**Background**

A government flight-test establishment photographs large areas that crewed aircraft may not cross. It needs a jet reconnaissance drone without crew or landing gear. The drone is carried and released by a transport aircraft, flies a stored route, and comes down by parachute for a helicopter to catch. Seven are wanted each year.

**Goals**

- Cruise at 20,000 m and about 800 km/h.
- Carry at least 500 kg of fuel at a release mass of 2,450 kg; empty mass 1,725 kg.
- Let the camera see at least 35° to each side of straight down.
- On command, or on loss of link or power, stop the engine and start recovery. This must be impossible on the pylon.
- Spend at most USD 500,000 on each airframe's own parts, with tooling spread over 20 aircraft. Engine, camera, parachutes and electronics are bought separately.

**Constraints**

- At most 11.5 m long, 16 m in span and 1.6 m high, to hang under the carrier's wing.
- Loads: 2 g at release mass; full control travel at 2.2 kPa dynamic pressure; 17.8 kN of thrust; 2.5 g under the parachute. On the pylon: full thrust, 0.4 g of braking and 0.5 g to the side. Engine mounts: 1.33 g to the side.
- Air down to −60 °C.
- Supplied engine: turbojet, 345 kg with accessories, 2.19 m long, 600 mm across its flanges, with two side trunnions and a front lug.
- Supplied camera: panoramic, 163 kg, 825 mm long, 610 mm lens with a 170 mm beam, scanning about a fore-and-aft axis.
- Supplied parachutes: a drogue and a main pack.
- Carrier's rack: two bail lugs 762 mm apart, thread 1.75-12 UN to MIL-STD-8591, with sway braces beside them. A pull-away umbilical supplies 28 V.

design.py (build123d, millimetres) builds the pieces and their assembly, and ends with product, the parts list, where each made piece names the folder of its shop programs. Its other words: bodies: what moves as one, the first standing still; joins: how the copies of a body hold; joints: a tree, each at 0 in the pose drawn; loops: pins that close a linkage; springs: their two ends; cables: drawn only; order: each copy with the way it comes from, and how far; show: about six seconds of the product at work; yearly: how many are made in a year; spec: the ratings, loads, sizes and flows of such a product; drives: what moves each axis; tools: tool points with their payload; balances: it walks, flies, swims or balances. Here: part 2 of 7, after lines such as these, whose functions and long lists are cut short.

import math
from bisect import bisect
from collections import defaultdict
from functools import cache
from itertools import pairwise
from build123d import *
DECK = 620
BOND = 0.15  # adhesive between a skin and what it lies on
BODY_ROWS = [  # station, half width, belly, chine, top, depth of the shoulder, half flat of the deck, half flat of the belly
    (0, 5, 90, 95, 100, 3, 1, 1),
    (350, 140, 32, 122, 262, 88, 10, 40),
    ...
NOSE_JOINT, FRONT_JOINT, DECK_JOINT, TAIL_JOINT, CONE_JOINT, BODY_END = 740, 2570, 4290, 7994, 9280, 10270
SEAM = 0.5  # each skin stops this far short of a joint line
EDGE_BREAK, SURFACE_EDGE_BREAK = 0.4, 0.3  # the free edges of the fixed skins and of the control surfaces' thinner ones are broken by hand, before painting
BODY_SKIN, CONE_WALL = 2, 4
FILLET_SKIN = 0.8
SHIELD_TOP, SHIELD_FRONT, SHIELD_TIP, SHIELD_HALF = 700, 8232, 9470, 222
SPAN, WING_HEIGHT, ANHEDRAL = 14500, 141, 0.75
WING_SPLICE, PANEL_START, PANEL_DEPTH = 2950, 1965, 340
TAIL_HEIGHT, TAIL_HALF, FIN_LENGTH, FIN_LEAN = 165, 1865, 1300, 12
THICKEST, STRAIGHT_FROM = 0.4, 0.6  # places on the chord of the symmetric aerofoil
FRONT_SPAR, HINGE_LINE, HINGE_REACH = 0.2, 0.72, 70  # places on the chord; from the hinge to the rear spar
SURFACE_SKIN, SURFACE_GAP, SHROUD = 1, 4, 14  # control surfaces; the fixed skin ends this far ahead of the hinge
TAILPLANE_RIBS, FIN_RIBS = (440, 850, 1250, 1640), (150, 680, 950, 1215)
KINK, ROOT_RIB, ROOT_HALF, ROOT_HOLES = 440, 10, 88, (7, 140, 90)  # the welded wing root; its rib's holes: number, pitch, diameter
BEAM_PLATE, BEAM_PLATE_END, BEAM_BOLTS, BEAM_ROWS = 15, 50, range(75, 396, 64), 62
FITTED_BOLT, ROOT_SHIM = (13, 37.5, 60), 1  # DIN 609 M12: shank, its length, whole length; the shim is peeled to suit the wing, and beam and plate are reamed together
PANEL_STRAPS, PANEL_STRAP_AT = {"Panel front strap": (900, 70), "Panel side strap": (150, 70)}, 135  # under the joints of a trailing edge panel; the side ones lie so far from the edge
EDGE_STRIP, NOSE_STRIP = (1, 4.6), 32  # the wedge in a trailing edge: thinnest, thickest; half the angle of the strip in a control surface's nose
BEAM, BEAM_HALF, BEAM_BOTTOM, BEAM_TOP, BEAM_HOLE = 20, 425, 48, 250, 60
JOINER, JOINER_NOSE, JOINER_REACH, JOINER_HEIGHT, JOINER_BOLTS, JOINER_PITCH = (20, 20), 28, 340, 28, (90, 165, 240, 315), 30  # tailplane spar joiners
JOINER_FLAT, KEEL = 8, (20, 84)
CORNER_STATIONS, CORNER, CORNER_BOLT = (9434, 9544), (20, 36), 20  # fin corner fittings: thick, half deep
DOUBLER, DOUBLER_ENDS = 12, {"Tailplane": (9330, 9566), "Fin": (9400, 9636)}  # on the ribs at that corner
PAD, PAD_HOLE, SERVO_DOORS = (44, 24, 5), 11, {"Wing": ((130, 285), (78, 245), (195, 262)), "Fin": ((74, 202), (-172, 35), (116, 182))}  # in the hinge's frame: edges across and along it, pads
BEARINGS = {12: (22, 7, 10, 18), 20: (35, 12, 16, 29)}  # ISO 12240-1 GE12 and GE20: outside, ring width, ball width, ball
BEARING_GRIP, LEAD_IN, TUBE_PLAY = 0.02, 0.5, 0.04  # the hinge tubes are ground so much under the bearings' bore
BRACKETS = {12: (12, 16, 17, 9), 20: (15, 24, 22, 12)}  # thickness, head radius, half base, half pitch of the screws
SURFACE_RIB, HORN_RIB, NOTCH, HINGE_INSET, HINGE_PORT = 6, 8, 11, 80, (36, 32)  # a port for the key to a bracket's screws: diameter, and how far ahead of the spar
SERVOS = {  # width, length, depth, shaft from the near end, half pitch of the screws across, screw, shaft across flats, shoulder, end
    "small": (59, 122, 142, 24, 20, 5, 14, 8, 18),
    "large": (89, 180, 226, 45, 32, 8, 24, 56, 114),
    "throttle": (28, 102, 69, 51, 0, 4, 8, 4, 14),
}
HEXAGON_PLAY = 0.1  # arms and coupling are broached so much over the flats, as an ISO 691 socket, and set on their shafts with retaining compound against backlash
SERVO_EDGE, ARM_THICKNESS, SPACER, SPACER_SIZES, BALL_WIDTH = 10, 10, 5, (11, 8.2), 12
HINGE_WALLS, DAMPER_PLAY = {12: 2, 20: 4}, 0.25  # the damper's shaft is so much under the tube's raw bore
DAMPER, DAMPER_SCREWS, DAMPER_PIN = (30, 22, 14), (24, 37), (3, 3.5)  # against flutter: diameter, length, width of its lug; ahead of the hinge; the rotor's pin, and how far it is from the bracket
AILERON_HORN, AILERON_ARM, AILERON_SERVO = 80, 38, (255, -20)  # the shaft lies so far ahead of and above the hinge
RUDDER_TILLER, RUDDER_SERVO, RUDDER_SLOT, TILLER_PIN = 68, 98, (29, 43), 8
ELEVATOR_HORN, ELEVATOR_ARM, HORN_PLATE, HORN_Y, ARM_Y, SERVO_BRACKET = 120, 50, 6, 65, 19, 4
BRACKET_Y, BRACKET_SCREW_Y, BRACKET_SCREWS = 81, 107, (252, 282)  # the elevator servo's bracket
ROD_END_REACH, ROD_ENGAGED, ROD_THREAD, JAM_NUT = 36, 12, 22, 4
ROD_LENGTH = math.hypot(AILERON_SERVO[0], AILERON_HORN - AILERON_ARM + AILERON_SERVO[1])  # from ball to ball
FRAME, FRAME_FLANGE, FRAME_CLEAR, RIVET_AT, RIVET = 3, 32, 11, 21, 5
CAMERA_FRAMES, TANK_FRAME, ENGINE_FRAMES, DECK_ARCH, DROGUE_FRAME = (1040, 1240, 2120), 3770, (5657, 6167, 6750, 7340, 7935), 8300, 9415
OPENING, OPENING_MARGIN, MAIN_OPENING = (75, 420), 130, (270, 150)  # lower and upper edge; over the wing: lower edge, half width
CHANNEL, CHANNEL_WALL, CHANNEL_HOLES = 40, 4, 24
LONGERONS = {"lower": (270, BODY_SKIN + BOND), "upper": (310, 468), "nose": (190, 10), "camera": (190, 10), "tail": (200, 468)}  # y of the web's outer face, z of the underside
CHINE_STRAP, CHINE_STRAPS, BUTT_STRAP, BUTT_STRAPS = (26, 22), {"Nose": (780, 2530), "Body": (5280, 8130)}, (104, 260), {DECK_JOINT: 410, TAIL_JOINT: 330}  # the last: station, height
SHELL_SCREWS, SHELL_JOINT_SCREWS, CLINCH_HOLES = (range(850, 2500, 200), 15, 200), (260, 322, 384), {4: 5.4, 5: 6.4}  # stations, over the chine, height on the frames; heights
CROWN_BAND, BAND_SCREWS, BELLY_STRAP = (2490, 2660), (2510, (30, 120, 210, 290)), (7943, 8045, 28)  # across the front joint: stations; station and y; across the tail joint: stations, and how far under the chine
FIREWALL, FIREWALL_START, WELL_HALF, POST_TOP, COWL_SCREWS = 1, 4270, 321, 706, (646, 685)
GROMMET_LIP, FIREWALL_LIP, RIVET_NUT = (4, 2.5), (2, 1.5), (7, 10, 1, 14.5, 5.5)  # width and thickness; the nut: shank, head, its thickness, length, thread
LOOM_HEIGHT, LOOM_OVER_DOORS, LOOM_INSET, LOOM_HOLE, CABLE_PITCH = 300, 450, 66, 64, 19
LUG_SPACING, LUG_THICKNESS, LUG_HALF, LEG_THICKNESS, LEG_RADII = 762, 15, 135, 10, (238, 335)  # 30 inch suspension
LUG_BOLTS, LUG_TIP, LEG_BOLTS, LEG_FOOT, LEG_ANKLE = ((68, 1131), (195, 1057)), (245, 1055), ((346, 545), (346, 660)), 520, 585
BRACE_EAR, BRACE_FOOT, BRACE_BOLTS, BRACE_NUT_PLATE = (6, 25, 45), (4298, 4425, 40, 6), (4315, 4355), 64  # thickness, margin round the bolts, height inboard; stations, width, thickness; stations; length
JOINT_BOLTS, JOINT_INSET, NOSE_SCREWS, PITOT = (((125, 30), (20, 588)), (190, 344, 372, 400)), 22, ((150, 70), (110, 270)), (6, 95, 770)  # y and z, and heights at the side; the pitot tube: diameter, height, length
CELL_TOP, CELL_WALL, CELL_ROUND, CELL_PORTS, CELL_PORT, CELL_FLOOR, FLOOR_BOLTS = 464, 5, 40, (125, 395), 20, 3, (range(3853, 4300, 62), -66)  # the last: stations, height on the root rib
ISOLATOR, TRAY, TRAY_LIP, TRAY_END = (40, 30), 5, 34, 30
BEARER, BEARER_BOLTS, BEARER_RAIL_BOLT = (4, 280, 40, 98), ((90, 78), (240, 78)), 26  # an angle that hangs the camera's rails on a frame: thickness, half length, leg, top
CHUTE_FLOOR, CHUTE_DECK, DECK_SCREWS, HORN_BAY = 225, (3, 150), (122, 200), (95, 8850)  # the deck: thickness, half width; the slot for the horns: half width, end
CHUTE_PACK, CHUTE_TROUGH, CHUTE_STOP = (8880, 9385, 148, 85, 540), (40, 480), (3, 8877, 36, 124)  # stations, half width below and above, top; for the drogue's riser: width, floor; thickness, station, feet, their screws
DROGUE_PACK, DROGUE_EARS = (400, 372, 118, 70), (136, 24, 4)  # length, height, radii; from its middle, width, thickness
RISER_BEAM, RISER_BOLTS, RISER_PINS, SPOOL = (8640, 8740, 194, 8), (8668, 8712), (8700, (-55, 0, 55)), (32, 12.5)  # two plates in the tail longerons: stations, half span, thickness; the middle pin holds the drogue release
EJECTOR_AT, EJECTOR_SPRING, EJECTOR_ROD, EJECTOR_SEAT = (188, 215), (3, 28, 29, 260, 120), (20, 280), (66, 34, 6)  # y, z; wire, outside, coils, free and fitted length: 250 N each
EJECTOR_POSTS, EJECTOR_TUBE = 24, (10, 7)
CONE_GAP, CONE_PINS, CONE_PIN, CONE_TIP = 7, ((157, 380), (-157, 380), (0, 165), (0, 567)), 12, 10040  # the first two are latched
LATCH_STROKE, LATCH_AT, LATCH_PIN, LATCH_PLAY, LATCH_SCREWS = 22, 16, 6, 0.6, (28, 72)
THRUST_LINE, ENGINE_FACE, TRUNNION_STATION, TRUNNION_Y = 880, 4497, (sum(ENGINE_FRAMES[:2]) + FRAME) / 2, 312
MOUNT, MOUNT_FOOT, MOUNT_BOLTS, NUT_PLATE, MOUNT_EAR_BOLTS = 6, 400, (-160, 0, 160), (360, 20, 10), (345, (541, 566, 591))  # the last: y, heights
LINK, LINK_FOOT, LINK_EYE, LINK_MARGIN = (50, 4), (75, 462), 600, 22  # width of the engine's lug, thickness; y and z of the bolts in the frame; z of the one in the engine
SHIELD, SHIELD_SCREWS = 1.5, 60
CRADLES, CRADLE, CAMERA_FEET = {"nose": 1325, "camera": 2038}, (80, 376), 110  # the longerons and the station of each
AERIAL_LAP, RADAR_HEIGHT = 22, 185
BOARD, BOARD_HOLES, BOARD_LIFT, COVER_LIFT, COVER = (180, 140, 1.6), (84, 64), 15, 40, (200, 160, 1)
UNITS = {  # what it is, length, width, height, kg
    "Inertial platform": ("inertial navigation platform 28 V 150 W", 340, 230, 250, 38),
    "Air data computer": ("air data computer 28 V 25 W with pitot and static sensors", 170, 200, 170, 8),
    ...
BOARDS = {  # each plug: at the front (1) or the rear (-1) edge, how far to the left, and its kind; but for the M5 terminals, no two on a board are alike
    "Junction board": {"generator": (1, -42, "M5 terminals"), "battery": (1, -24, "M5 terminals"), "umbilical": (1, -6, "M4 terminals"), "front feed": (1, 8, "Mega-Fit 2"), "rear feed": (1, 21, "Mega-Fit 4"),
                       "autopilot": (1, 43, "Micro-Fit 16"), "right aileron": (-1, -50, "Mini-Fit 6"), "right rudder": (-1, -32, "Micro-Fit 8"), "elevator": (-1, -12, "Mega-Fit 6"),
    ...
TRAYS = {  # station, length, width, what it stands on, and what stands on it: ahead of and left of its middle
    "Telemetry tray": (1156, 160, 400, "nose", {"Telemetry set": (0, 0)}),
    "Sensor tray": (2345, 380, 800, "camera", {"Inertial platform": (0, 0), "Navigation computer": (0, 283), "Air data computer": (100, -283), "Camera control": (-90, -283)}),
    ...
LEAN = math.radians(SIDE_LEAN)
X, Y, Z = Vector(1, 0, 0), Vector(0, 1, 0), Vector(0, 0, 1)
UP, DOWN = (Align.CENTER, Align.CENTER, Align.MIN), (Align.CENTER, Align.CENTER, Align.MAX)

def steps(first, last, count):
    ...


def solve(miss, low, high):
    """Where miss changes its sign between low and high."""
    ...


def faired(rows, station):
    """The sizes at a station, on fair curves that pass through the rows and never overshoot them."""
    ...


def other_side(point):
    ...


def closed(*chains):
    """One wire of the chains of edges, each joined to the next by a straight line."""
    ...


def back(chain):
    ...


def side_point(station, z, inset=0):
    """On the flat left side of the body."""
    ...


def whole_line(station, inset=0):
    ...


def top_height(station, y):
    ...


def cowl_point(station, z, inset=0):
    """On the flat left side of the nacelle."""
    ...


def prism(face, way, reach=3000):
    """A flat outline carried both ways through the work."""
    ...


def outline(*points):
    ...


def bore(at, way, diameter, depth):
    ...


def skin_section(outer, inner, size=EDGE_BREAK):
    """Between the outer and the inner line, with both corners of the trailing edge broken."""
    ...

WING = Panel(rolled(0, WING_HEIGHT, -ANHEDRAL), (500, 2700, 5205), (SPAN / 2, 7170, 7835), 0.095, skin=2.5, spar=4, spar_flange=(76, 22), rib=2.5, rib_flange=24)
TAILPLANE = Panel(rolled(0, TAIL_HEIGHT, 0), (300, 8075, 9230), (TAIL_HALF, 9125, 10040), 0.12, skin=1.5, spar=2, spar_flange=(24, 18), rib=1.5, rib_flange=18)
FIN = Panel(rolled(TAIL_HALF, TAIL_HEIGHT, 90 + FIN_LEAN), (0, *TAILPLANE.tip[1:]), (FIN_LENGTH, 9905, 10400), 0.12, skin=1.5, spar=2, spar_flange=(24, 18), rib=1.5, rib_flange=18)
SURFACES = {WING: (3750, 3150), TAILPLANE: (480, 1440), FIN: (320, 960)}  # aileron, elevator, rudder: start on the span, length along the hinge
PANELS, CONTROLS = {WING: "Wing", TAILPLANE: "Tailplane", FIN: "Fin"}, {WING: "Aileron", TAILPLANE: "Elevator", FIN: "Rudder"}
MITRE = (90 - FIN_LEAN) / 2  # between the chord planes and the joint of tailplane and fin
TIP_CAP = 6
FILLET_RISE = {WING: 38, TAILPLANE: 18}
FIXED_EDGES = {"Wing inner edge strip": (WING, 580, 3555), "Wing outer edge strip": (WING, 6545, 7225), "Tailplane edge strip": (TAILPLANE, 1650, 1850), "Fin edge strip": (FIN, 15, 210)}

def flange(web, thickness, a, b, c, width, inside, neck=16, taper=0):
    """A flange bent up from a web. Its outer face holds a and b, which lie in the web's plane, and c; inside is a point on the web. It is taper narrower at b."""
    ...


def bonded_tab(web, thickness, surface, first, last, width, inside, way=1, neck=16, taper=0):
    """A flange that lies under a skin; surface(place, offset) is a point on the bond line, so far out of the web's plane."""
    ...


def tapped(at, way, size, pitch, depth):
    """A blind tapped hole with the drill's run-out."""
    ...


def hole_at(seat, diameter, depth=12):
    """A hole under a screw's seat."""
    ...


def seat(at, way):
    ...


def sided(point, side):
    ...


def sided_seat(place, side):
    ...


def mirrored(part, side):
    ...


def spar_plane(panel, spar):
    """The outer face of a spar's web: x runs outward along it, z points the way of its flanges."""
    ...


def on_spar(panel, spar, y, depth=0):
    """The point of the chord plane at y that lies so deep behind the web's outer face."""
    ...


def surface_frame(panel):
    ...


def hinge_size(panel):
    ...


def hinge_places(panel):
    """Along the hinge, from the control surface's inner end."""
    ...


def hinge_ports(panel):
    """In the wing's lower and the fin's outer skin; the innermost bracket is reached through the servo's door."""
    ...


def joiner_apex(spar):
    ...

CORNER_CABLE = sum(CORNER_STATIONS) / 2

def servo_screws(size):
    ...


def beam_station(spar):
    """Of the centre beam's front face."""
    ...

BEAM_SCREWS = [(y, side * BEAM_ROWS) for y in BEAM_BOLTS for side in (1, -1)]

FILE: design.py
def floor_seats():
    """The screws from the fuel cell's floor into the root rib, in the wing's frame."""
    return [seat((-station, KINK - CELL_FLOOR, FLOOR_BOLTS[1]), -Y) for station in FLOOR_BOLTS[0]]


@cache
def make_wing_root_rib():
    """Takes the moment that is left where the swept spars meet the straight beams."""
    front, rear = -beam_station("front") + 2 * BEAM_PLATE, -beam_station("rear") - BEAM - 2 * BEAM_PLATE - 5
    with BuildPart() as part:
        with BuildSketch(Plane.XZ):
            with Locations(((front + rear) / 2, 0)):
                RectangleRounded(front - rear, 2 * ROOT_HALF, 6)
                with GridLocations(ROOT_HOLES[1], 0, ROOT_HOLES[0], 1):
                    Circle(ROOT_HOLES[2] / 2, mode=Mode.SUBTRACT)
            with Locations(*((-station, FLOOR_BOLTS[1]) for station in FLOOR_BOLTS[0])):
                Circle(4, mode=Mode.SUBTRACT)
        extrude(amount=ROOT_RIB / 2, both=True)
    return part.part


def beam_seats(spar, side):
    way, face = X * (-1 if spar == "front" else 1), on_spar(WING, spar, KINK, WING.spar).X
    return [seat(sided(WING.place.from_local_coords((face, y, z)), side) + way * (BEAM + FRAME), way) for y, z in BEAM_SCREWS]


@cache
def make_centre_beam(spar):
    with BuildPart() as part:
        with BuildSketch(Plane.YZ.offset(-beam_station(spar) - BEAM)):
            with Locations((0, (BEAM_TOP + BEAM_BOTTOM) / 2)):
                RectangleRounded(2 * BEAM_HALF, BEAM_TOP - BEAM_BOTTOM, 14)
            if spar == "rear":
                with Locations((0, CELL_PORTS[0])):
                    Circle(BEAM_HOLE / 2, mode=Mode.SUBTRACT)
        extrude(amount=BEAM)
        add([hole_at(s, FITTED_BOLT[0], 40) for side in (1, -1) for s in beam_seats(spar, side)], mode=Mode.SUBTRACT)
    return part.part


@cache
def make_spar_joiner(spar):
    """A vee that ties the two halves of a tailplane spar together, to a frame and to the keel."""
    apex, way = joiner_apex(spar), spar_plane(TAILPLANE, spar).x_dir
    ahead, (thick, high) = way.cross(Z), JOINER
    tip = apex + way * JOINER_REACH
    half = [apex + way * (JOINER_FLAT / -way.X), tip, tip + ahead * thick, apex + ahead * thick + way * (JOINER_BOLTS[0] - 30), apex + X * JOINER_NOSE + Y * (JOINER_PITCH + 12)]
    with BuildPart() as part:
        with BuildSketch(Plane.XY.offset(-high / 2)) as sketch:
            Polygon(*half, *(other_side(p) for p in reversed(half)), align=None)
            fillet([v for v in sketch.vertices() if abs(v.Y) < half[3].Y + 1], 7)
        extrude(amount=high)
        add(bore(apex + X * JOINER_NOSE, -X, 10.5, JOINER_NOSE + JOINER_FLAT), mode=Mode.SUBTRACT)
        for side in (1, -1):
            add([bore(sided(apex + way * d, side), sided(ahead, side), 8, thick) for d in JOINER_BOLTS] + [tapped(apex + X * JOINER_NOSE + Y * (side * JOINER_PITCH), -X, 8, 1.25, 16)], mode=Mode.SUBTRACT)
    return part.part


KEEL_ENDS = (joiner_apex("front").X - JOINER_FLAT, joiner_apex("rear").X + JOINER_NOSE + FRAME)


@cache
def make_keel():
    """Between the joiners; it takes the moment of the tailplane's sweep."""
    with BuildPart() as part:
        with BuildSketch(Plane.XZ):
            with Locations((sum(KEEL_ENDS) / 2, 0)):
                Rectangle(KEEL_ENDS[0] - KEEL_ENDS[1], KEEL[1])
                with GridLocations(72, 0, 6, 1):
                    Circle(22, mode=Mode.SUBTRACT)
        extrude(amount=KEEL[0] / 2, both=True)
        add([tapped(Vector(x, 0, side * JOINER_HEIGHT), way, 10, 1.5, 20) for x, way in zip(KEEL_ENDS, (-X, X)) for side in (1, -1)], mode=Mode.SUBTRACT)
    return part.part


DOUBLER_PLACES = {TAILPLANE: TAILPLANE_RIBS[-1] + TAILPLANE.rib + BOND, FIN: FIN_RIBS[0] - BOND - DOUBLER}


@cache
def make_corner_doubler(panel):
    """Stiffens a rib under the corner fittings; its edges are bedded on the skins."""
    y = DOUBLER_PLACES[panel]
    edge = [(-s, min(panel.under(Vector(-s, y + d, 0), panel.skin + BOND / 3).Z for d in (0, DOUBLER))) for s in steps(*DOUBLER_ENDS[PANELS[panel]], 8)]
    with BuildPart() as part:
        with BuildSketch(Plane.XZ.offset(-y - DOUBLER)):
            with BuildLine():
                for side in (1, -1):
                    Spline([(x, side * z) for x, z in edge])
                for x, z in (edge[0], edge[-1]):
                    Line((x, z), (x, -z))
            make_face()
            with Locations(*((-s, side * CORNER_BOLT) for s in CORNER_STATIONS for side in (1, -1))):
                Circle(8.5 / 2, mode=Mode.SUBTRACT)
            with Locations((-CORNER_CABLE, 0)):
                Circle(18, mode=Mode.SUBTRACT)
        extrude(amount=DOUBLER)
    return part.part


def corner_ends():
    """Where a corner fitting meets the doublers of tailplane and fin: middle, way into the fitting, way across."""
    return [(TAILPLANE.place.from_local_coords((0, DOUBLER_PLACES[TAILPLANE] + DOUBLER, 0)), Y, Z), (FIN.place.from_local_coords((0, DOUBLER_PLACES[FIN], 0)), -FIN.place.y_dir, FIN.place.z_dir)]


@cache
def make_corner_fitting():
    (a, into_a, across_a), (b, into_b, across_b) = corner_ends()
    thick, half = CORNER
    knee, spread = FIN.place.origin, (FIN.place.y_dir - Y).normalized() * (half / math.sin(math.radians(MITRE)))
    with BuildPart() as part:
        with BuildSketch(Plane.YZ) as sketch:
            Polygon(*((p.Y, p.Z) for p in (a - across_a * half, knee - spread, b - across_b * half, b + across_b * half, knee + spread, a + across_a * half)), align=None)
            fillet([v for v in sketch.vertices() if math.dist((v.X, v.Y), (knee.Y, knee.Z)) < 2 * half], 14)
        extrude(amount=thick / 2, both=True)
        add([tapped(p + across * (side * CORNER_BOLT), into, 8, 1.25, 20) for p, into, across in corner_ends() for side in (1, -1)], mode=Mode.SUBTRACT)
    return part.part


# ------------------------------------------------------------------ skins of wing and tail
def surface_bay(panel):
    """The room that a control surface takes out of the fixed skins."""
    length = SURFACES[panel][1] + SURFACE_GAP
    return prism(surface_frame(panel) * outline((SHROUD, -SURFACE_GAP), (SHROUD, length), (-900, length), (-900, -SURFACE_GAP)), Z)


def root_trim(panel, face):
    edge = [Vector(p.X, p.Y + 2, 0) for p in panel.root_edge(face)]
    a, b = edge[-1] - X * 300, edge[0] + X * 600
    return prism(Face(closed([Edge.make_line(b, edge[0]), Edge.make_spline(edge), Edge.make_line(edge[-1], a)], [Edge.make_line(a - Y * 600, b - Y * 600)])), Z)


def mitre_trim(panel):
    """What lies beyond the joint of tailplane and fin."""
    way = -1 if panel is TAILPLANE else 1
    knee, slant = Vector(0, TAIL_HALF - SEAM if panel is TAILPLANE else SEAM, 0), Vector(0, way / math.tan(math.radians(MITRE)), 1) * 200
    return prism(outline(knee + slant, knee - slant, knee - slant - Y * (way * 100), knee + slant - Y * (way * 600)), X, 12000)


SKIN_SPANS = {"Inner wing": (WING, 380, WING_SPLICE - SEAM), "Outer wing": (WING, WING_SPLICE + SEAM, SPAN / 2 - TIP_CAP - BOND),
              "Tailplane": (TAILPLANE, 200, TAIL_HALF + 90), "Fin": (FIN, -90, FIN_LENGTH - TIP_CAP - BOND)}
PUSHROD_SLOT = (85, AILERON_SERVO[0] + 44, 2, 44)  # in the hinge's frame


def trailing_panel_corners(gap):
    return [WING.point(y, 1) + X * d for y, d in ((PANEL_START + gap, 0), (PANEL_START + gap, PANEL_DEPTH - gap), (WING_SPLICE - gap, PANEL_DEPTH - gap), (WING_SPLICE - gap, 0))]


@cache
def make_panel_skin(name, face, side):
    """face: 1 the upper or inner one, -1 the lower or outer one."""
    panel, first, last = SKIN_SPANS[name]
    with BuildPart() as part:
        add(panel.cover(first, last, face))
        if name in ("Inner wing", "Tailplane"):
            add(root_trim(panel, face), mode=Mode.SUBTRACT)
        if name == "Inner wing":
            a, b, c, d = trailing_panel_corners(-SEAM)
            add(prism(outline(a - X * 50, b, c, d - X * 50), Z), mode=Mode.SUBTRACT)
        else:
            add(surface_bay(panel), mode=Mode.SUBTRACT)
            shroud = surface_frame(panel).from_local_coords((SHROUD, SURFACES[panel][1] / 2, 0))
            chamfer(part.edges().sort_by_distance(panel.under(shroud, 0, face))[0], EDGE_BREAK)
        if panel is not WING:
            add(mitre_trim(panel), mode=Mode.SUBTRACT)
        if name == "Outer wing" and face < 0:
            add(prism(pushrod_slot(), Z), mode=Mode.SUBTRACT)
        if name in ("Outer wing", "Fin") and face < 0:
            add([prism(servo_door_outline(panel), Z), *(hole_at(place, HINGE_PORT[0]) for place in hinge_ports(panel))], mode=Mode.SUBTRACT)
    return mirrored(part.part, side)


def servo_door_outline(panel, gap=0):
    (x0, x1), (y0, y1), _ = SERVO_DOORS[PANELS[panel]]
    return surface_frame(panel) * outline((x0 + gap, y0 + gap), (x1 - gap, y0 + gap), (x1 - gap, y1 - gap), (x0 + gap, y1 - gap))


def servo_door_pads(panel):
    """Each lies half under the skin and half under the door; x points to the door's middle."""
    frame, (_, ends, across), pads = surface_frame(panel), SERVO_DOORS[PANELS[panel]], []
    for y, way in zip(ends, (1, -1)):
        for x in across:
            a, b, c = (panel.under(frame.from_local_coords(p), panel.skin + BOND / 5, -1) for p in ((x, y, 0), (x, y + way, 0), (x + way, y, 0)))
            pads.append(Plane(a, x_dir=b - a, z_dir=(b - a).cross(c - a)))
    return pads


def servo_door_seats(panel):
    return [seat(pad.from_local_coords((PAD_HOLE, 0, BOND / 5 + panel.skin + 0.04)), pad.z_dir) for pad in servo_door_pads(panel)]


@cache
def make_servo_door(panel, side):
    opening = servo_door_outline(panel, SEAM)
    with BuildPart() as part:
        add(panel.cover(opening.bounding_box().min.Y - 10, opening.bounding_box().max.Y + 10, -1))
        add(prism(opening, Z), mode=Mode.INTERSECT)
        add([hole_at(place, 5.5) for place in servo_door_seats(panel)], mode=Mode.SUBTRACT)
    return mirrored(part.part, side)


@cache
def make_door_pad():
    with BuildPart() as part:
        with BuildSketch():
            RectangleRounded(*PAD[:2], 4)
            with Locations((PAD_HOLE, 0)):
                Circle(2.5, mode=Mode.SUBTRACT)
        extrude(amount=-PAD[2])
    return part.part


def pushrod_slot():
    x0, x1, y0, y1 = PUSHROD_SLOT
    return surface_frame(WING) * outline((x0, y0), (x1, y0), (x1, y1), (x0, y1))


def trailing_panel_plane(face):
    """In the middle of the skin; z points out of the wing on top and into it below."""
    a, b, c, _ = [WING.under(p + X, WING.skin / 2, face) for p in trailing_panel_corners(SEAM)]
    return Plane(a, x_dir=b - a, z_dir=(b - a).cross(c - a))


def panel_strap_places(face):
    """Under the panel's front joint, and under its inner and its outer one."""
    plane = trailing_panel_plane(face).offset(-face * (WING.skin + BOND / 2))
    inner, front, rear, outer = trailing_panel_corners(0)

    def on_plane(p):
        return p + Z * ((plane.origin - p).dot(plane.z_dir) / plane.z_dir.Z)
    lines = [((front + rear) / 2, rear - front), (inner + X * PANEL_STRAP_AT, X), (outer + X * PANEL_STRAP_AT, X)]
    return [Plane(on_plane(p), x_dir=on_plane(p + way) - on_plane(p), z_dir=plane.z_dir) for p, way in lines]


@cache
def make_trailing_panel():
    plane = trailing_panel_plane(1)
    with BuildPart() as part:
        with BuildSketch():
            Polygon(*(tuple(plane.to_local_coords(WING.under(p + X * 0.5, WING.skin / 2)))[:2] for p in trailing_panel_corners(SEAM + 0.5)), align=None)
        extrude(amount=WING.skin / 2, both=True)
        chamfer(part.edges().sort_by(SortBy.LENGTH)[-4:].sort_by(Axis.X)[:2], EDGE_BREAK)
    return part.part


@cache
def make_tip_cap(panel):
    y = panel.tip[0] - TIP_CAP
    with BuildPart() as part:
        upper, lower = panel.line(y), panel.line(y, 0, -1)
        extrude(Face(Wire([*upper, Edge.make_line(upper[1] @ 1, lower[1] @ 1), *back(lower)])), TIP_CAP, dir=Y)
    return part.part


FILLET_PLANE, FILLET_SHARES = Plane((0, 0, 0), x_dir=X, z_dir=Y + Z), (0.012, 0.995)  # z halves the corner between a panel and the body's side


def fillet_line(panel, share):
    """Across the root fillet: from the body's side round the corner to the panel's upper face, in the fillet's frame."""
    def on_panel(y):
        return panel.place.from_local_coords(panel.under(panel.point(y, share), -BOND))

    def miss(y):
        p = on_panel(y)
        return p.Y - side_point(-p.X, p.Z, -BOND).Y
    y = solve(miss, 100, 700)
    rise, corner = FILLET_RISE[panel] * (1 - 0.6 * math.exp(-share / 0.04)), on_panel(y)
    toe = panel.place.from_local_coords(panel.under(panel.point(y, share) + Y * rise, -BOND))
    return [FILLET_PLANE.to_local_coords(p) for p in (side_point(-corner.X, corner.Z + rise, -BOND), corner, toe)]


def fillet_shares(first, last):
    return [1 - math.cos(a) for a in steps(math.acos(1 - first), math.acos(1 - last), 28)]


def fillet_section(panel, share):
    """Its hidden and its outer line."""
    a, b, c = fillet_line(panel, share)
    flat = (b - a).cross(c - b).normalized()
    up, down = ((q - p).cross(flat).normalized() * -FILLET_SKIN for p, q in ((a, b), (b, c)))
    corner = b + (up + down) / (1 + up.dot(down) / FILLET_SKIN ** 2)
    return [Edge.make_bezier(a, b, c)], [Edge.make_bezier(a + Z * (FILLET_SKIN ** 2 / up.Z), corner, c + Z * (FILLET_SKIN ** 2 / down.Z))]


@cache
def make_root_fillet(panel, side):
    with BuildPart() as part:
        add(Solid.make_loft([closed(hidden, back(outer)) for hidden, outer in (fillet_section(panel, u) for u in fillet_shares(*FILLET_SHARES))]))
    return mirrored(part.part, side)


# ------------------------------------------------------------------ ailerons, elevators and rudders, in the hinge's frame
def surface_size(panel, y):
    """The nose radius and the distance from the hinge to the trailing edge."""
    frame = surface_frame(panel)
    hinge = frame.from_local_coords((0, y, 0))
    trailing = (panel.point(1, 1) - panel.point(0, 1)).cross(Z)
    return panel.half(hinge.Y, HINGE_LINE) * 0.985, (hinge - panel.point(0, 1)).dot(trailing) / frame.x_dir.dot(trailing)


def surface_line(panel, y, inset=0, face=1, least=0, seam=0):
    """Half a section: the round nose and the straight run to the trailing edge, or to where it is least thick."""
    radius, chord = surface_size(panel, y)
    edge = SURFACE_SKIN + BOND / 2
    turn = math.pi - math.atan2(edge, chord) - math.acos(radius / math.hypot(chord, edge))
    arc = [Vector(math.cos(a), 0, face * math.sin(a)) * (radius - inset) + Y * y for a in (seam / (radius - inset), turn / 2, turn)]
    end = Vector(-chord, y, face * (edge - inset / math.sin(turn)))
    if least:
        end += (arc[2] - end) * ((least / 2 - abs(end.Z)) / abs(arc[2].Z - end.Z))
    return [Edge.make_three_point_arc(*arc), Edge.make_line(arc[2], end)]


def surface_ribs(panel):
    length = SURFACES[panel][1]
    first, *_, last = hinge_places(panel)
    beside = (first + NOTCH + 2, last - NOTCH - 2 - SURFACE_RIB)
    return {WING: (length / 4, length / 2 + NOTCH + 2, 3 * length / 4, length - SURFACE_RIB, *beside), TAILPLANE: (length / 2, length - SURFACE_RIB), FIN: (length / 2, length - SURFACE_RIB, *beside)}[panel]


def root_rib_thickness(panel):
    return 12 if panel is TAILPLANE else HORN_RIB


@cache
def make_surface_skin(panel, face):
    first, last = root_rib_thickness(panel) + BOND, SURFACES[panel][1]
    with BuildPart() as part:
        add(Solid.make_loft([skin_section(surface_line(panel, y, 0, face, seam=BOND), surface_line(panel, y, SURFACE_SKIN, face, seam=BOND), SURFACE_EDGE_BREAK) for y in (first, last)], ruled=True))
        for y in hinge_places(panel):
            if first < y < last:
                with Locations((-2, y - NOTCH, 0)):
                    Box(100, 2 * NOTCH + (DAMPER[1] + 4) * (y == hinge_places(panel)[-1]), 200, align=(Align.MIN, Align.MIN, Align.CENTER), mode=Mode.SUBTRACT)
    return part.part


def nose_strip_spans(panel):
    """From hinge to hinge."""
    if panel is TAILPLANE:
        return [(root_rib_thickness(panel) + 1, surface_ribs(panel)[-1] - 1)]
    return [(a + NOTCH + SURFACE_RIB + 3, b - NOTCH - SURFACE_RIB - 3) for a, b in pairwise(hinge_places(panel))]


NOSE_STRIPS = {f"{title} nose strip {k}": (panel, *span) for panel, title in CONTROLS.items() for k, span in enumerate(nose_strip_spans(panel), 1)}


def nose_arc(panel, y, inset):
    radius = surface_size(panel, y)[0] - SURFACE_SKIN - BOND / 2 - inset
    return [Edge.make_three_point_arc(*((X * radius).rotate(Axis.Y, angle) + Y * y for angle in (-NOSE_STRIP, 0, NOSE_STRIP)))]


@cache
def make_nose_strip(name):
    """Ties the two skins of a control surface at its nose, so that they work as one tube."""
    panel, *span = NOSE_STRIPS[name]
    with BuildPart() as part:
        add(Solid.make_loft([closed(nose_arc(panel, y, 0), back(nose_arc(panel, y, SURFACE_SKIN))) for y in span], ruled=True))
    return part.part


def edge_strip(name):
    """Its place, with x along the trailing edge; its length; and the slope of each skin there."""
    if name in FIXED_EDGES:
        panel, *span = FIXED_EDGES[name]
        a, b = (panel.point(y, 1) for y in span)
        slope = (panel.half(span[0], STRAIGHT_FROM) - panel.half(span[0], 1)) / (1 - STRAIGHT_FROM) / panel.chord(span[0])
    else:
        panel = next(panel for panel, title in CONTROLS.items() if name.startswith(title))
        runs = [surface_line(panel, y, SURFACE_SKIN)[1] for y in (root_rib_thickness(panel) + 3, SURFACES[panel][1] - 3)]
        a, b = (Vector((run @ 1).X, (run @ 1).Y) for run in runs)
        slope = min((run % 0).Z / (run % 0).X for run in runs)
    return Plane(a, x_dir=b - a, z_dir=-Z), round((b - a).length), slope / (b - a).normalized().Y


def edge_section(name):
    slope, (thin, thick) = edge_strip(name)[2], EDGE_STRIP
    return [(height / 2 / slope, side * height / 2) for height, side in ((thin, -1), (thick, -1), (thick, 1), (thin, 1))]


@cache
def make_edge_strip(name):
    """A wedge that ties the skins at a trailing edge."""
    with BuildPart() as part:
        with BuildSketch(Plane.YZ):
            Polygon(*edge_section(name), align=None)
        extrude(amount=edge_strip(name)[1])
    return part.part


def surface_outline(panel, y, inset):
    upper, lower = (surface_line(panel, y, inset, face, 5) for face in (1, -1))
    return Face(Wire([*upper, Edge.make_line(upper[1] @ 1, lower[1] @ 1), *back(lower)])).translate(Y * -y)


@cache
def make_surface_rib(panel, y):
    radius, chord = surface_size(panel, y + SURFACE_RIB)
    with BuildPart() as part:
        extrude(surface_outline(panel, y + SURFACE_RIB, SURFACE_SKIN + BOND), SURFACE_RIB, dir=Y)
        if y < shaft_ends(panel)[1]:
            add(bore((0, 0, 0), Y, hinge_size(panel) + 0.1, SURFACE_RIB), mode=Mode.SUBTRACT)
        if any(first < y < last for first, last in nose_strip_spans(panel)):
            split(bisect_by=Plane.YZ.offset((nose_arc(panel, y + SURFACE_RIB, SURFACE_SKIN + 0.5)[0] @ 0).X), keep=Keep.BOTTOM)
        add([bore((-share * chord, 0, 0), Y, round(radius * (1.2 - share * 1.4)), SURFACE_RIB) for share in (0.25, 0.5)], mode=Mode.SUBTRACT)
    return part.part


@cache
def make_root_rib(panel):
    """Closes the inner end and takes the drive: the aileron's horn, the rudder's tiller, the elevator's cross pin."""
    thickness, (radius, _) = root_rib_thickness(panel), surface_size(panel, 0)
    with BuildPart() as part:
        with BuildSketch(Plane.XZ):
            add(Plane.XZ.to_local_coords(surface_outline(panel, 0, 0)))
            if panel is WING:
                Polygon((-8, -radius / 2), (-90, -radius / 2), (-8, -AILERON_HORN - 7), (9, -AILERON_HORN + 6), (-10, -radius), align=None)
                with Locations((0, -AILERON_HORN)):
                    Circle(11.5)
                    Circle(8.2 / 2, mode=Mode.SUBTRACT)
            if panel is FIN:
                Polygon((0, -radius * 0.7), (RUDDER_TILLER, -9), (RUDDER_TILLER, 9), (0, radius * 0.7), align=None)
                with Locations((RUDDER_TILLER, 0)):
                    Circle(10)
                    Circle(TILLER_PIN / 2, mode=Mode.SUBTRACT)
            Circle(hinge_size(panel) / 2 + 0.05, mode=Mode.SUBTRACT)
        extrude(amount=thickness / 2, both=True)
        if panel is TAILPLANE:
            add(bore((0, 0, -60), Z, 6, 120), mode=Mode.SUBTRACT)
    return part.part


def shaft_ends(panel):
    frame = surface_frame(panel)
    return ((HORN_Y - frame.origin.Y) / frame.y_dir.Y if panel is TAILPLANE else 0), hinge_places(panel)[-1] + BEARINGS[hinge_size(panel)][2] / 2 - 1


def damper_place(panel):
    """On the outer face of the outermost bracket; z runs outward along the hinge."""
    return Plane((0, hinge_places(panel)[-1] + BRACKETS[hinge_size(panel)][0] / 2, 0), x_dir=X, z_dir=Y)


def damper_pin_at(panel):
    return hinge_places(panel)[-1] - BRACKETS[hinge_size(panel)][0] / 2 - DAMPER_PIN[1]


def hinge_sweep(panel):
    return math.degrees(math.acos(surface_frame(panel).y_dir.Y))


@cache
def make_hinge_tube(panel):
    """The elevator's is its torque tube, with a mitre for the horn."""
    first, last = shaft_ends(panel)
    size, mitred = hinge_size(panel), panel is TAILPLANE
    with BuildPart() as part:
        with BuildSketch(Plane.XZ.offset(-last)):
            Circle((size - TUBE_PLAY) / 2)
            Circle(size / 2 - HINGE_WALLS[size], mode=Mode.SUBTRACT)
        extrude(amount=last - first + size * mitred)
        add(bore((0, damper_pin_at(panel), -size), Z, DAMPER_PIN[0], 2 * size), mode=Mode.SUBTRACT)
        if mitred:
            split(bisect_by=Plane((0, first, 0), z_dir=Y.rotate(Axis.Z, -hinge_sweep(panel))))
            add(bore((0, root_rib_thickness(panel) / 2, -size), Z, 6, 2 * size), mode=Mode.SUBTRACT)
    return part.part


@cache
def make_hinge_bracket(size):
    """The bearing's axis is z; the foot stands on the spar. Each can take a damper."""
    thickness, head, base, pitch = BRACKETS[size]
    with BuildPart() as part:
        with BuildSketch():
            Circle(head)
            Polygon((0, -head), (HINGE_REACH, -base), (HINGE_REACH, base), (0, head), align=None)
            Circle((BEARINGS[size][0] - BEARING_GRIP) / 2, mode=Mode.SUBTRACT)
        extrude(amount=thickness / 2, both=True)
        chamfer(part.faces().sort_by(Axis.Z)[-1].inner_wires()[0].edges(), LEAD_IN)
        with Locations(*((x, 0) for x in DAMPER_SCREWS)):
            Cylinder(2, thickness, mode=Mode.SUBTRACT)
        add([tapped(Vector(HINGE_REACH, side * pitch, 0), -X, 6, 1, 16) for side in (1, -1)], mode=Mode.SUBTRACT)
    return part.part


@cache
def make_bearing_ring(size):
    outside, width, _, ball = BEARINGS[size]
    with BuildPart() as part:
        Cylinder(outside / 2, width)
        Sphere(ball / 2 + 0.03, mode=Mode.SUBTRACT)
    return part.part


@cache
def make_bearing_ball(size):
    _, _, width, ball = BEARINGS[size]
    with BuildPart() as part:
        Sphere(ball / 2)
        Box(ball, ball, width, mode=Mode.INTERSECT)
        Cylinder(size / 2, width, mode=Mode.SUBTRACT)
    return part.part


@cache
def make_damper(size):
    """The case stands on z = 0; its lug points along x."""
    diameter, length, lug = DAMPER
    with BuildPart() as part:
        with BuildSketch():
            Circle(diameter / 2)
            with Locations((DAMPER_SCREWS[1] / 2, 0)):
                SlotCenterToCenter(DAMPER_SCREWS[1], lug)
            with Locations(*((x, 0) for x in DAMPER_SCREWS)):
                Circle(4.2 / 2, mode=Mode.SUBTRACT)
        extrude(amount=length)
        Cylinder(diameter / 2 - 2, 1, align=UP, mode=Mode.SUBTRACT)
        Cylinder(size / 2 - HINGE_WALLS[size] - DAMPER_PLAY / 2 + 0.04, length - 4, align=UP, mode=Mode.SUBTRACT)
    return part.part


@cache
def make_damper_rotor(size):
    """Its shaft reaches through the bearing into the hinge tube."""
    pin = BRACKETS[size][0] + DAMPER_PIN[1]
    with BuildPart() as part:
        with Locations((0, 0, DAMPER[1] - 4.1)):
            Cylinder(size / 2 - HINGE_WALLS[size] - DAMPER_PLAY / 2, DAMPER[1] + pin + 2, align=DOWN)
        add(bore((0, -size, -pin), Y, DAMPER_PIN[0], 2 * size), mode=Mode.SUBTRACT)
    return part.part


# ------------------------------------------------------------------ servos and links
def servo_plug(size):
    """Where the servo's cable ends."""
    _, _, depth, *_ = SERVOS[size]
    return Vector(0, 0, -depth * 0.8)


@cache
def make_servo_case(size):
    """Gear case, motor can, position sensor and plug; the flange lies on z = 0."""
    width, length, depth, shaft, _, screw, flats, *_ = SERVOS[size]
    with BuildPart() as part:
        with BuildSketch():
            with Locations((length / 2 - shaft, 0)):
                RectangleRounded(length, width, 6)
        extrude(amount=-6 if size == "throttle" else -depth * 0.42)
        if size == "throttle":
            Box(length - 36, width, depth * 0.7, align=DOWN)
        with Locations((20 if size == "throttle" else length - shaft - width / 2, 0)):
            Cylinder(width * 0.44, depth, align=DOWN)
        Cylinder(min(shaft, width / 2) * 0.85, depth * 0.66, align=DOWN)
        Cylinder(width * 0.16, -servo_plug(size).Z, align=DOWN)
        Cylinder(flats * 0.72 + 0.05, 20, align=DOWN, mode=Mode.SUBTRACT)
        with Locations(*servo_screws(size)):
            Cylinder(screw / 2 + 0.25 * (size == "throttle"), 2.5 * screw, align=DOWN, mode=Mode.SUBTRACT)
    return part.part


@cache
def make_servo_shaft(size):
    *_, flats, collar, end = SERVOS[size]
    with BuildPart() as part:
        with Locations((0, 0, collar)):
            Cylinder(flats * 0.72, collar + 19.9, align=DOWN)
        with BuildSketch(Plane.XY.offset(collar)):
            RegularPolygon(flats / 2 - 0.02, 6, major_radius=False)
        extrude(amount=end - collar - 0.3)
        if size != "throttle":
            with Locations((0, 0, end)):
                Cylinder(3, 16, align=DOWN, mode=Mode.SUBTRACT)
    return part.part


@cache
def make_servo_arm(size, reach, slot=None):
    """Points along x; its eye is tapped M8, or is a slot for the tiller's pin."""
    flats = SERVOS[size][6]
    hub, eye = flats * 0.95, 9.5
    lean = math.asin((hub - eye) / reach)
    with BuildPart() as part:
        with BuildSketch():
            Circle(hub)
            Polygon(*((x + r * math.sin(lean), side * r * math.cos(lean)) for x, r, side in ((0, hub, -1), (reach, eye, -1), (reach, eye, 1), (0, hub, 1))), align=None)
            with Locations((reach, 0)):
                Circle(eye)
            RegularPolygon((flats + HEXAGON_PLAY) / 2, 6, major_radius=False, mode=Mode.SUBTRACT)
            if slot:
                with Locations((sum(slot) / 2, 0)):
                    SlotCenterToCenter(slot[1] - slot[0], TILLER_PIN + 0.06, mode=Mode.SUBTRACT)
            else:
                with Locations((reach, 0)):
                    Circle(4, mode=Mode.SUBTRACT)
        extrude(amount=ARM_THICKNESS)
    return part.part


@cache
def make_sleeve(outside, inside, length):
    with BuildPart() as part:
        Cylinder(outside / 2, length, align=UP)
        Cylinder(inside / 2, length, align=UP, mode=Mode.SUBTRACT)
    return part.part


PUSHROD = ROD_LENGTH - 2 * (ROD_END_REACH - ROD_ENGAGED)


@cache
def make_pushrod():
    """M8 at both ends; half a turn of an end sets the length by 0.6, and a jam nut locks it."""
    with BuildPart() as part:
        Cylinder(4, PUSHROD)
        chamfer(part.edges().filter_by(GeomType.CIRCLE), 0.8)
    return part.part


@cache
def make_rod_end():
    """Female rod end M8; the shank points to -z, the bore lies along y."""
    with BuildPart() as part:
        Cylinder(11, 9, rotation=(90, 0, 0))
        with Locations((0, 0, -ROD_END_REACH)):
            Cylinder(6.25, ROD_END_REACH - 9.5, align=UP)
        with BuildSketch(Plane.XY.offset(-ROD_END_REACH)):
            RegularPolygon(7, 6, major_radius=False)
        extrude(amount=5)
        with Locations((0, 0, -ROD_END_REACH)):
            Cylinder(4, 16, align=UP, mode=Mode.SUBTRACT)
        Sphere(7.97, mode=Mode.SUBTRACT)
    return part.part

@cache
def make_rod_end_ball():
    with BuildPart() as part:
        Sphere(7.94)
        Box(16, BALL_WIDTH, 16, mode=Mode.INTERSECT)
        Cylinder(4, BALL_WIDTH, rotation=(90, 0, 0), mode=Mode.SUBTRACT)
    return part.part


@cache
def make_elevator_horn():
    with BuildPart() as part:
        with BuildSketch(Plane.XZ):
            Circle(22)
            Polygon((-22, 0), (22, 0), (10, ELEVATOR_HORN), (-10, ELEVATOR_HORN), align=None)
            with Locations((0, ELEVATOR_HORN)):
                Circle(11)
                Circle(8.2 / 2, mode=Mode.SUBTRACT)
            Circle(3, mode=Mode.SUBTRACT)  # vent for the weld
        extrude(amount=HORN_PLATE / 2, both=True)
    return part.part


# ------------------------------------------------------------------ frames and longerons
MAIN_FRAMES = (beam_station("front") + BEAM, beam_station("rear") - FRAME)
LUG_FRAMES = (MAIN_FRAMES[1], MAIN_FRAMES[1] + LUG_SPACING)
TAIL_FRAMES = tuple(-joiner_apex(spar).X - JOINER_NOSE - FRAME for spar in ("front", "rear"))
JOINT_FRAMES, CONE_FRAMES = (FRONT_JOINT - FRAME, FRONT_JOINT), (CONE_JOINT - FRAME, CONE_JOINT + CONE_GAP)
WELL_FRAMES, NOSE_FRAME, NOSE_END = LUG_FRAMES + ENGINE_FRAMES, NOSE_JOINT, NOSE_JOINT - RIVET_NUT[2]
FRAMES = sorted((NOSE_FRAME, *CAMERA_FRAMES, *JOINT_FRAMES, MAIN_FRAMES[0], TANK_FRAME, *WELL_FRAMES, *TAIL_FRAMES, DECK_ARCH, *CONE_FRAMES, DROGUE_FRAME))  # stations of their front faces
FLANGED_FORWARD = (JOINT_FRAMES[0], *LUG_FRAMES, ENGINE_FRAMES[-1], *TAIL_FRAMES, CONE_FRAMES[0])
WING_FRAMES, LINK_FRAME, SHIELD_FRAMES = (*MAIN_FRAMES, TANK_FRAME), LUG_FRAMES[1], (DECK_ARCH, TAIL_FRAMES[1])
BULKHEADS = (MAIN_FRAMES[0], ENGINE_FRAMES[2])  # closed, and sealed at their edges, so that the fuel bay is apart from batteries and boards
BEARERS = {CAMERA_FRAMES[1]: ("nose", -1), CAMERA_FRAMES[2]: ("camera", 1), JOINT_FRAMES[0]: ("camera", 1)}  # their rails; on the frame's front (1) or back (-1)
LOOM_FRAMES = [station for station in FRAMES if MAIN_FRAMES[0] <= station <= TAIL_FRAMES[1] and station != DECK_ARCH]
LONGERON_ENDS = {"lower": (FRONT_JOINT + FRAME, ENGINE_FRAMES[-1]), "upper": (FRONT_JOINT + FRAME, ENGINE_FRAMES[-1]), "nose": (CAMERA_FRAMES[0] + FRAME, CRADLES["nose"] + 30),
                 "camera": (CRADLES["camera"] - 30, JOINT_FRAMES[0]), "tail": (ENGINE_FRAMES[-2] + FRAME, RISER_BEAM[1] + 5)}
WELL_FLOOR, LONGERON_TOP = LONGERONS["upper"][1] + CHANNEL, LONGERONS["lower"][1] + CHANNEL
UNDER_SKIN = BODY_SKIN + BOND
DECK_BOLTS = (*BRACE_BOLTS, *(TRUNNION_STATION + d for d in MOUNT_BOLTS))  # through the firewall and the upper longerons


def frame_way(station):
    return 1 if station in FLANGED_FORWARD else -1


def on_flange(station):
    """The station of the rivets and screws in a frame's flanges."""
    return station + FRAME - RIVET_AT if frame_way(station) > 0 else station + RIVET_AT


def frames_on(longeron):
    first, last = LONGERON_ENDS[longeron]
    return [station for station in FRAMES if first < on_flange(station) < last]


def rivet_seats(station, longerons=LONGERONS):
    return [seat((-on_flange(station), side * (LONGERONS[name][0] + FRAME), LONGERONS[name][1] + CHANNEL / 2), Y * side) for name in longerons if station in frames_on(name) for side in (1, -1)]


def surface_seat(surface, station, across, side=1, lift=0.03):
    """On the side of body or nacelle at a height, or on the deck at a y."""
    normal = (surface(station - 1, across) - surface(station + 1, across)).cross(surface(station, across - 1) - surface(station, across)).normalized()
    return sided_seat(seat(surface(station, across) + normal * lift, normal), side)


def deck_point(station, y):
    return Vector(-station, -y, top_height(station, y))


def cowl_screw_height(station):
    """One lies higher, clear of the blister's flange."""
    return COWL_SCREWS[station == ENGINE_FRAMES[1]]


def skin_seats(station):
    """The screws that hold a cowl or the forebody's shell to a frame."""
    s = on_flange(station)
    if station in WELL_FRAMES:
        return [surface_seat(cowl_point, s, cowl_screw_height(station), side) for side in (1, -1)]
    if station == JOINT_FRAMES[0]:
        return [surface_seat(side_point, s, z, side) for z in SHELL_JOINT_SCREWS for side in (1, -1)]
    return [surface_seat(side_point, s, SHELL_SCREWS[2], side) for side in (1, -1) if station < FRONT_JOINT]


def chine_seats(side):
    """The screws of the forebody's shell along the chine."""
    return [surface_seat(side_point, s, faired(BODY_ROWS, s)[2] + SHELL_SCREWS[1], side) for s in SHELL_SCREWS[0]]


def band_seats():
    """The screws of the forebody's shell across its crown."""
    return [surface_seat(deck_point, BAND_SCREWS[0], y, side) for y in BAND_SCREWS[1] for side in (1, -1)]


def shield_seats(station):
    return [seat((-on_flange(station), side * SHIELD_SCREWS, SHIELD_TOP), Z) for side in (1, -1)]


def deck_seats(station):
    """Under the heat shield's spacers."""
    return [place.offset(DECK - SHIELD_TOP + 0.03) for place in shield_seats(station) if station in SHIELD_FRAMES]


def post_half(station):
    """Where the posts for the cowls begin."""
    return min(WELL_HALF, cowl_point(station, DECK).Y - 56)


def loom_point(station, side):
    """On the left the loom rises over the doors."""
    share = min(max(min((station - ENGINE_FRAMES[0]) / (ENGINE_FRAMES[1] - ENGINE_FRAMES[0]), (ENGINE_FRAMES[4] - station) / (ENGINE_FRAMES[4] - ENGINE_FRAMES[3])), 0), 1) * (side > 0)
    z = LOOM_HEIGHT + (LOOM_OVER_DOORS - LOOM_HEIGHT) * share
    return Vector(-station, side * (side_point(station, z).Y - LOOM_INSET), z)


def both_sides(spots):
    return [(side * y, z) for y, z in spots for side in (1, -1)]


def fixing_points(name):
    """Of a unit or a board, about its middle."""
    half = BOARD_HOLES if name in BOARDS else (UNITS[name][1] / 2 - 15, UNITS[name][2] / 2 - 15)
    return [Vector(u * half[0], v * half[1], 0) for u in (1, -1) for v in (1, -1)]


def latch_plane(side):
    """On the front of the last frame; x runs down along the side, the way that the pin is pulled."""
    return Plane((-CONE_FRAMES[0], side * CONE_PINS[0][0], CONE_PINS[0][1]), x_dir=(0, side * math.sin(LEAN), -math.cos(LEAN)), z_dir=X)


def ejector_plane(side):
    """On the front of the last frame, like the latch's."""
    return Plane((-CONE_FRAMES[0], side * EJECTOR_AT[0], EJECTOR_AT[1]), x_dir=latch_plane(side).x_dir, z_dir=X)


def bearer_plane(station):
    """On the frame's face; y runs up."""
    way = BEARERS[station][1]
    return Plane((-station - FRAME * (way < 0), 0, 0), x_dir=Y * way, z_dir=X * way)


def bearer_feet(station):
    """Where a bearer is bolted to the rails."""
    y, z = LONGERONS[BEARERS[station][0]]
    return [bearer_plane(station).from_local_coords((side * (y - CHANNEL_HOLES), z + CHANNEL, BEARER_RAIL_BOLT)) for side in (1, -1)]


RADAR_PLANE = Plane((-CAMERA_FRAMES[0], 0, RADAR_HEIGHT), x_dir=Y, z_dir=X)
JOINT_SPOTS = both_sides([*JOINT_BOLTS[0], *((side_point(FRONT_JOINT, z).Y - JOINT_INSET, z) for z in JOINT_BOLTS[1])])
KEEL_SPOTS, LATCH_SPOTS = [(0, TAIL_HEIGHT + side * JOINER_HEIGHT) for side in (1, -1)], [tuple(latch_plane(side).from_local_coords((x, 0, 0)))[1:] for side in (1, -1) for x in LATCH_SCREWS]
EAR_SPOTS = both_sides((MOUNT_EAR_BOLTS[0], z) for z in MOUNT_EAR_BOLTS[1])
POST_SPOTS = [tuple(ejector_plane(side).from_local_coords((way * EJECTOR_POSTS, 0, 0)))[1:] for side in (1, -1) for way in (1, -1)]
DROGUE_SPOTS = [(0, DROGUE_PACK[1] + way * DROGUE_EARS[0]) for way in (1, -1)]


def frame_holes(station):
    """The holes through a frame's web: y, z and diameter. Those for the nose cone's screws let it shrink in the cold."""
    bolts = [(JOINT_FRAMES, JOINT_SPOTS, 9), (LUG_FRAMES, both_sides(LEG_BOLTS), 12.5), ((NOSE_FRAME,), both_sides(NOSE_SCREWS), 7), ((NOSE_FRAME,), [(0, PITOT[1])], 12),
             (CAMERA_FRAMES[:1], [(p.X, p.Y + RADAR_HEIGHT) for p in fixing_points("Doppler radar")], CLINCH_HOLES[5]), (WING_FRAMES[1:], [(0, CELL_PORTS[0])], BEAM_HOLE),
             ((LINK_FRAME,), both_sides([LINK_FOOT]), 9), (ENGINE_FRAMES[:2], EAR_SPOTS, 9), (TAIL_FRAMES, both_sides((JOINER_PITCH, z) for _, z in KEEL_SPOTS), 8.5), (TAIL_FRAMES, KEEL_SPOTS, 10.5),
             (TAIL_FRAMES, [(BRACKET_SCREW_Y, z) for z in BRACKET_SCREWS], 6.6), ((TAIL_FRAMES[1], CONE_FRAMES[0]), both_sides([DECK_SCREWS]), 6.6),
             (CONE_FRAMES[:1], CONE_PINS, CONE_PIN + LATCH_PLAY), (CONE_FRAMES[1:], CONE_PINS, 9), (CONE_FRAMES[:1], LATCH_SPOTS, 5.5),
             (CONE_FRAMES[:1], both_sides([EJECTOR_AT]), EJECTOR_SPRING[1] + 3), (CONE_FRAMES[:1], POST_SPOTS, 6.6), (CONE_FRAMES[1:], both_sides([EJECTOR_AT]), 9),
             (BEARERS, both_sides(BEARER_BOLTS), 6.6), (JOINT_FRAMES[1:], both_sides(BEARER_BOLTS), 14), ((DROGUE_FRAME,), [(0, DROGUE_PACK[1])], 2 * DROGUE_PACK[2] + 4),
             ((DROGUE_FRAME,), DROGUE_SPOTS, CLINCH_HOLES[5]), (LOOM_FRAMES, [tuple(loom_point(station, side))[1:] for side in (1, -1)], LOOM_HOLE)]
    holes = [(y, z, diameter) for stations, spots, diameter in bolts if station in stations for y, z in spots]
    return holes + [(s.origin.Y, s.origin.Z, FITTED_BOLT[0] + 0.5) for spar, main in zip(("front", "rear"), MAIN_FRAMES) if station == main for side in (1, -1) for s in beam_seats(spar, side)]


def frame_opening(station):
    """Lower and upper edge, half width below and above."""
    if station in CONE_FRAMES:
        return CHUTE_FLOOR - 5, CHUTE_PACK[4] + 5, CHUTE_PACK[2] + 8, CHUTE_PACK[3] + 6
    fixed = {NOSE_FRAME: (130, 230, 120, 100), CAMERA_FRAMES[0]: (312, 388, 90, 76), TAIL_FRAMES[0]: (310, 420, 250, 230), TAIL_FRAMES[1]: (225, 420, 76, 76),
             **dict.fromkeys(WING_FRAMES, (MAIN_OPENING[0], OPENING[1], MAIN_OPENING[1], MAIN_OPENING[1]))}
    low = 100 if station <= FRONT_JOINT else OPENING[0]
    return fixed.get(station) or (low, OPENING[1], min(side_point(station, low).Y - OPENING_MARGIN, 290 if station <= FRONT_JOINT else 1000), side_point(station, OPENING[1]).Y - OPENING_MARGIN)


def frame_flanges(station, web):
    way, inside, own = frame_way(station), web.origin + Z * LOOM_HEIGHT, station + FRAME
    _, belly, chine, top, depth, deck_flat, belly_flat = faired(BODY_ROWS, station + FRAME / 2 - way * FRAME_FLANGE / 2)
    floor = {DECK_ARCH: OPENING[1] + 6, **dict.fromkeys(WING_FRAMES, MAIN_OPENING[0])}.get(station, chine + CHINE_STRAP[0] + 6)
    lows = [y - CHANNEL for name, (y, z) in LONGERONS.items() if station in frames_on(name) and z < chine]

    def tab(surface, first, last):
        return bonded_tab(web, FRAME, surface, first, last, FRAME_FLANGE, inside, way, 20)
    tabs = []
    for side in (1, -1):
        tabs.append(tab(lambda z, off: sided(side_point(own - off, z, UNDER_SKIN), side), floor, top - depth - 12))
        if station in WELL_FRAMES:
            z = cowl_screw_height(station)
            tabs.append(tab(lambda z, off: sided(cowl_point(own - off, z, UNDER_SKIN), side), z - 16, z + 16))
        for name, (y, z) in LONGERONS.items():
            if station in frames_on(name):
                a = Vector(-own, side * y, z + FRAME_CLEAR)
                tabs.append(flange(web, FRAME, a, a + Z * 22, a + X * way, FRAME_FLANGE, a + Y * side))
    if station != DECK_ARCH:
        half = min([belly_flat, *lows]) - 12
        tabs.append(tab(lambda y, off: Vector(off - own, y, faired(BODY_ROWS, own - off)[1] + BODY_SKIN + BOND), -half, half))
    if station not in WELL_FRAMES:
        half, layers = max(deck_flat - 6, 16), 1 + (station in JOINT_FRAMES)
        tabs.append(tab(lambda y, off: Vector(off - own, y, top_height(own - off, half) - layers * UNDER_SKIN), -half, half))
    return tabs


@cache
def make_frame(station):
    """A web that stands clear of the skin, with flanges under the skin and tabs on the longerons."""
    web, middle = Plane.YZ.offset(-station - FRAME), station + FRAME / 2
    with BuildPart() as part:
        with BuildSketch(web):
            add(web.to_local_coords(Face(whole_line(middle, UNDER_SKIN + FRAME_CLEAR)).translate(X * (-FRAME / 2))))
            if station in WELL_FRAMES:
                half, post = post_half(station), [cowl_point(middle, z, UNDER_SKIN + FRAME_CLEAR) for z in (DECK - 60, POST_TOP)]
                Polygon((-half, WELL_FLOOR - 3), (half, WELL_FLOOR - 3), (half, POST_TOP), (-half, POST_TOP), align=None, mode=Mode.SUBTRACT)
                for side in (1, -1):
                    Polygon(*[(side * y, z) for y, z in ((half, DECK - 60), (post[0].Y, DECK - 60), (post[1].Y, POST_TOP), (half, POST_TOP))][::side], align=None)
            if station == DECK_ARCH:
                Rectangle(1000, 2 * OPENING[1], mode=Mode.SUBTRACT)
            elif station not in (*BULKHEADS, DROGUE_FRAME):
                low, high, below, above = frame_opening(station)
                with BuildSketch(mode=Mode.PRIVATE) as opening:
                    Polygon((-below, low), (below, low), (above, high), (-above, high), align=None)
                    fillet(opening.vertices(), 10 if station in CONE_FRAMES else 30)
                add(opening.sketch, mode=Mode.SUBTRACT)
            if station in WING_FRAMES:
                with Locations(*both_sides([(BEAM_HALF + 100, 0)])):
                    RectangleRounded(200, 2 * BEAM_TOP, 20, mode=Mode.SUBTRACT)
            for name, (y, z) in LONGERONS.items():
                if station in frames_on(name):
                    drop = 20 if z < LOOM_HEIGHT else 0
                    with Locations(*both_sides([(y + (FRAME_CLEAR - CHANNEL - 2) / 2, z + (CHANNEL - drop) / 2)])):
                        RectangleRounded(CHANNEL + FRAME_CLEAR + 2, CHANNEL + 6 + drop, 2, mode=Mode.SUBTRACT)
        extrude(amount=FRAME)
        add(frame_flanges(station, web))
        holes = [hole_at(s, RIVET + 0.1, 4) for s in rivet_seats(station)] + [hole_at(s, CLINCH_HOLES[5], 8) for s in skin_seats(station) + deck_seats(station)]
        add(holes + [bore((-station, y, z), -X, diameter, FRAME) for y, z, diameter in frame_holes(station)], mode=Mode.SUBTRACT)
    return part.part


def tray_feet(name):
    station, length, _, longeron, _ = TRAYS[name]
    y, z = LONGERONS[longeron]
    return [Vector(end * (length / 2 - TRAY_END) - station, side * (y - CHANNEL_HOLES), z + CHANNEL) for end in (1, -1) for side in (1, -1)]


def cradle_feet():
    return [Vector(-station, side * (LONGERONS[name][0] - CHANNEL_HOLES), LONGERONS[name][1] + CHANNEL) for name, station in CRADLES.items() for side in (1, -1)]


def longeron_holes(name):
    """Through both flanges: station and diameter."""
    feet = {-p.X for tray in TRAYS if TRAYS[tray][3] == name for p in tray_feet(tray)} | {station for rail, station in CRADLES.items() if rail == name}
    feet |= {-bearer_feet(station)[0].X for station, (rail, _) in BEARERS.items() if rail == name}
    return [(station, 9) for station in sorted(feet)] + {"upper": [(station, 9) for station in DECK_BOLTS], "tail": [(station, 12.5) for station in RISER_BOLTS]}.get(name, [])


@cache
def make_longeron(name):
    """A channel; the outer face of its web is y = 0, and x is minus the station."""
    first, last = LONGERON_ENDS[name]
    with BuildPart() as part:
        with BuildSketch(Plane.YZ.offset(-last)):
            Rectangle(CHANNEL, CHANNEL, align=(Align.MAX, Align.CENTER))
            with Locations((-CHANNEL_WALL, 0)):
                Rectangle(CHANNEL, CHANNEL - 2 * CHANNEL_WALL, align=(Align.MAX, Align.CENTER), mode=Mode.SUBTRACT)
        extrude(amount=last - first)
        add([bore((-on_flange(station), 0, 0), -Y, RIVET + 0.1, CHANNEL_WALL) for station in frames_on(name)], mode=Mode.SUBTRACT)
        for station, diameter in longeron_holes(name):
            with Locations((-station, -CHANNEL_HOLES, 0)):
                Cylinder(diameter / 2, CHANNEL, mode=Mode.SUBTRACT)
    return part.part


@cache
def make_rail_bearer():
    """Lies against a frame at z = 0, with its foot on the rails."""
    (thickness, half, leg, top), (y, z) = BEARER, LONGERONS["camera"]
    foot = Vector(-half, z + CHANNEL, 0)
    with BuildPart() as part:
        with BuildSketch():
            with Locations((0, top)):
                Rectangle(2 * half, top - foot.Y - 12, align=(Align.CENTER, Align.MAX))
            with Locations(*both_sides(BEARER_BOLTS)):
                Circle(6.6 / 2, mode=Mode.SUBTRACT)
        extrude(amount=thickness)
        add(flange(Plane.XY, thickness, foot, foot + X * 2 * half, foot + Z, leg, Y * top))
        add([bore((side * (y - CHANNEL_HOLES), foot.Y, BEARER_RAIL_BOLT), Y, 9, thickness) for side in (1, -1)], mode=Mode.SUBTRACT)
    return part.part


def firewall_hole(line):
    return line + 2 * GROMMET_LIP[0]
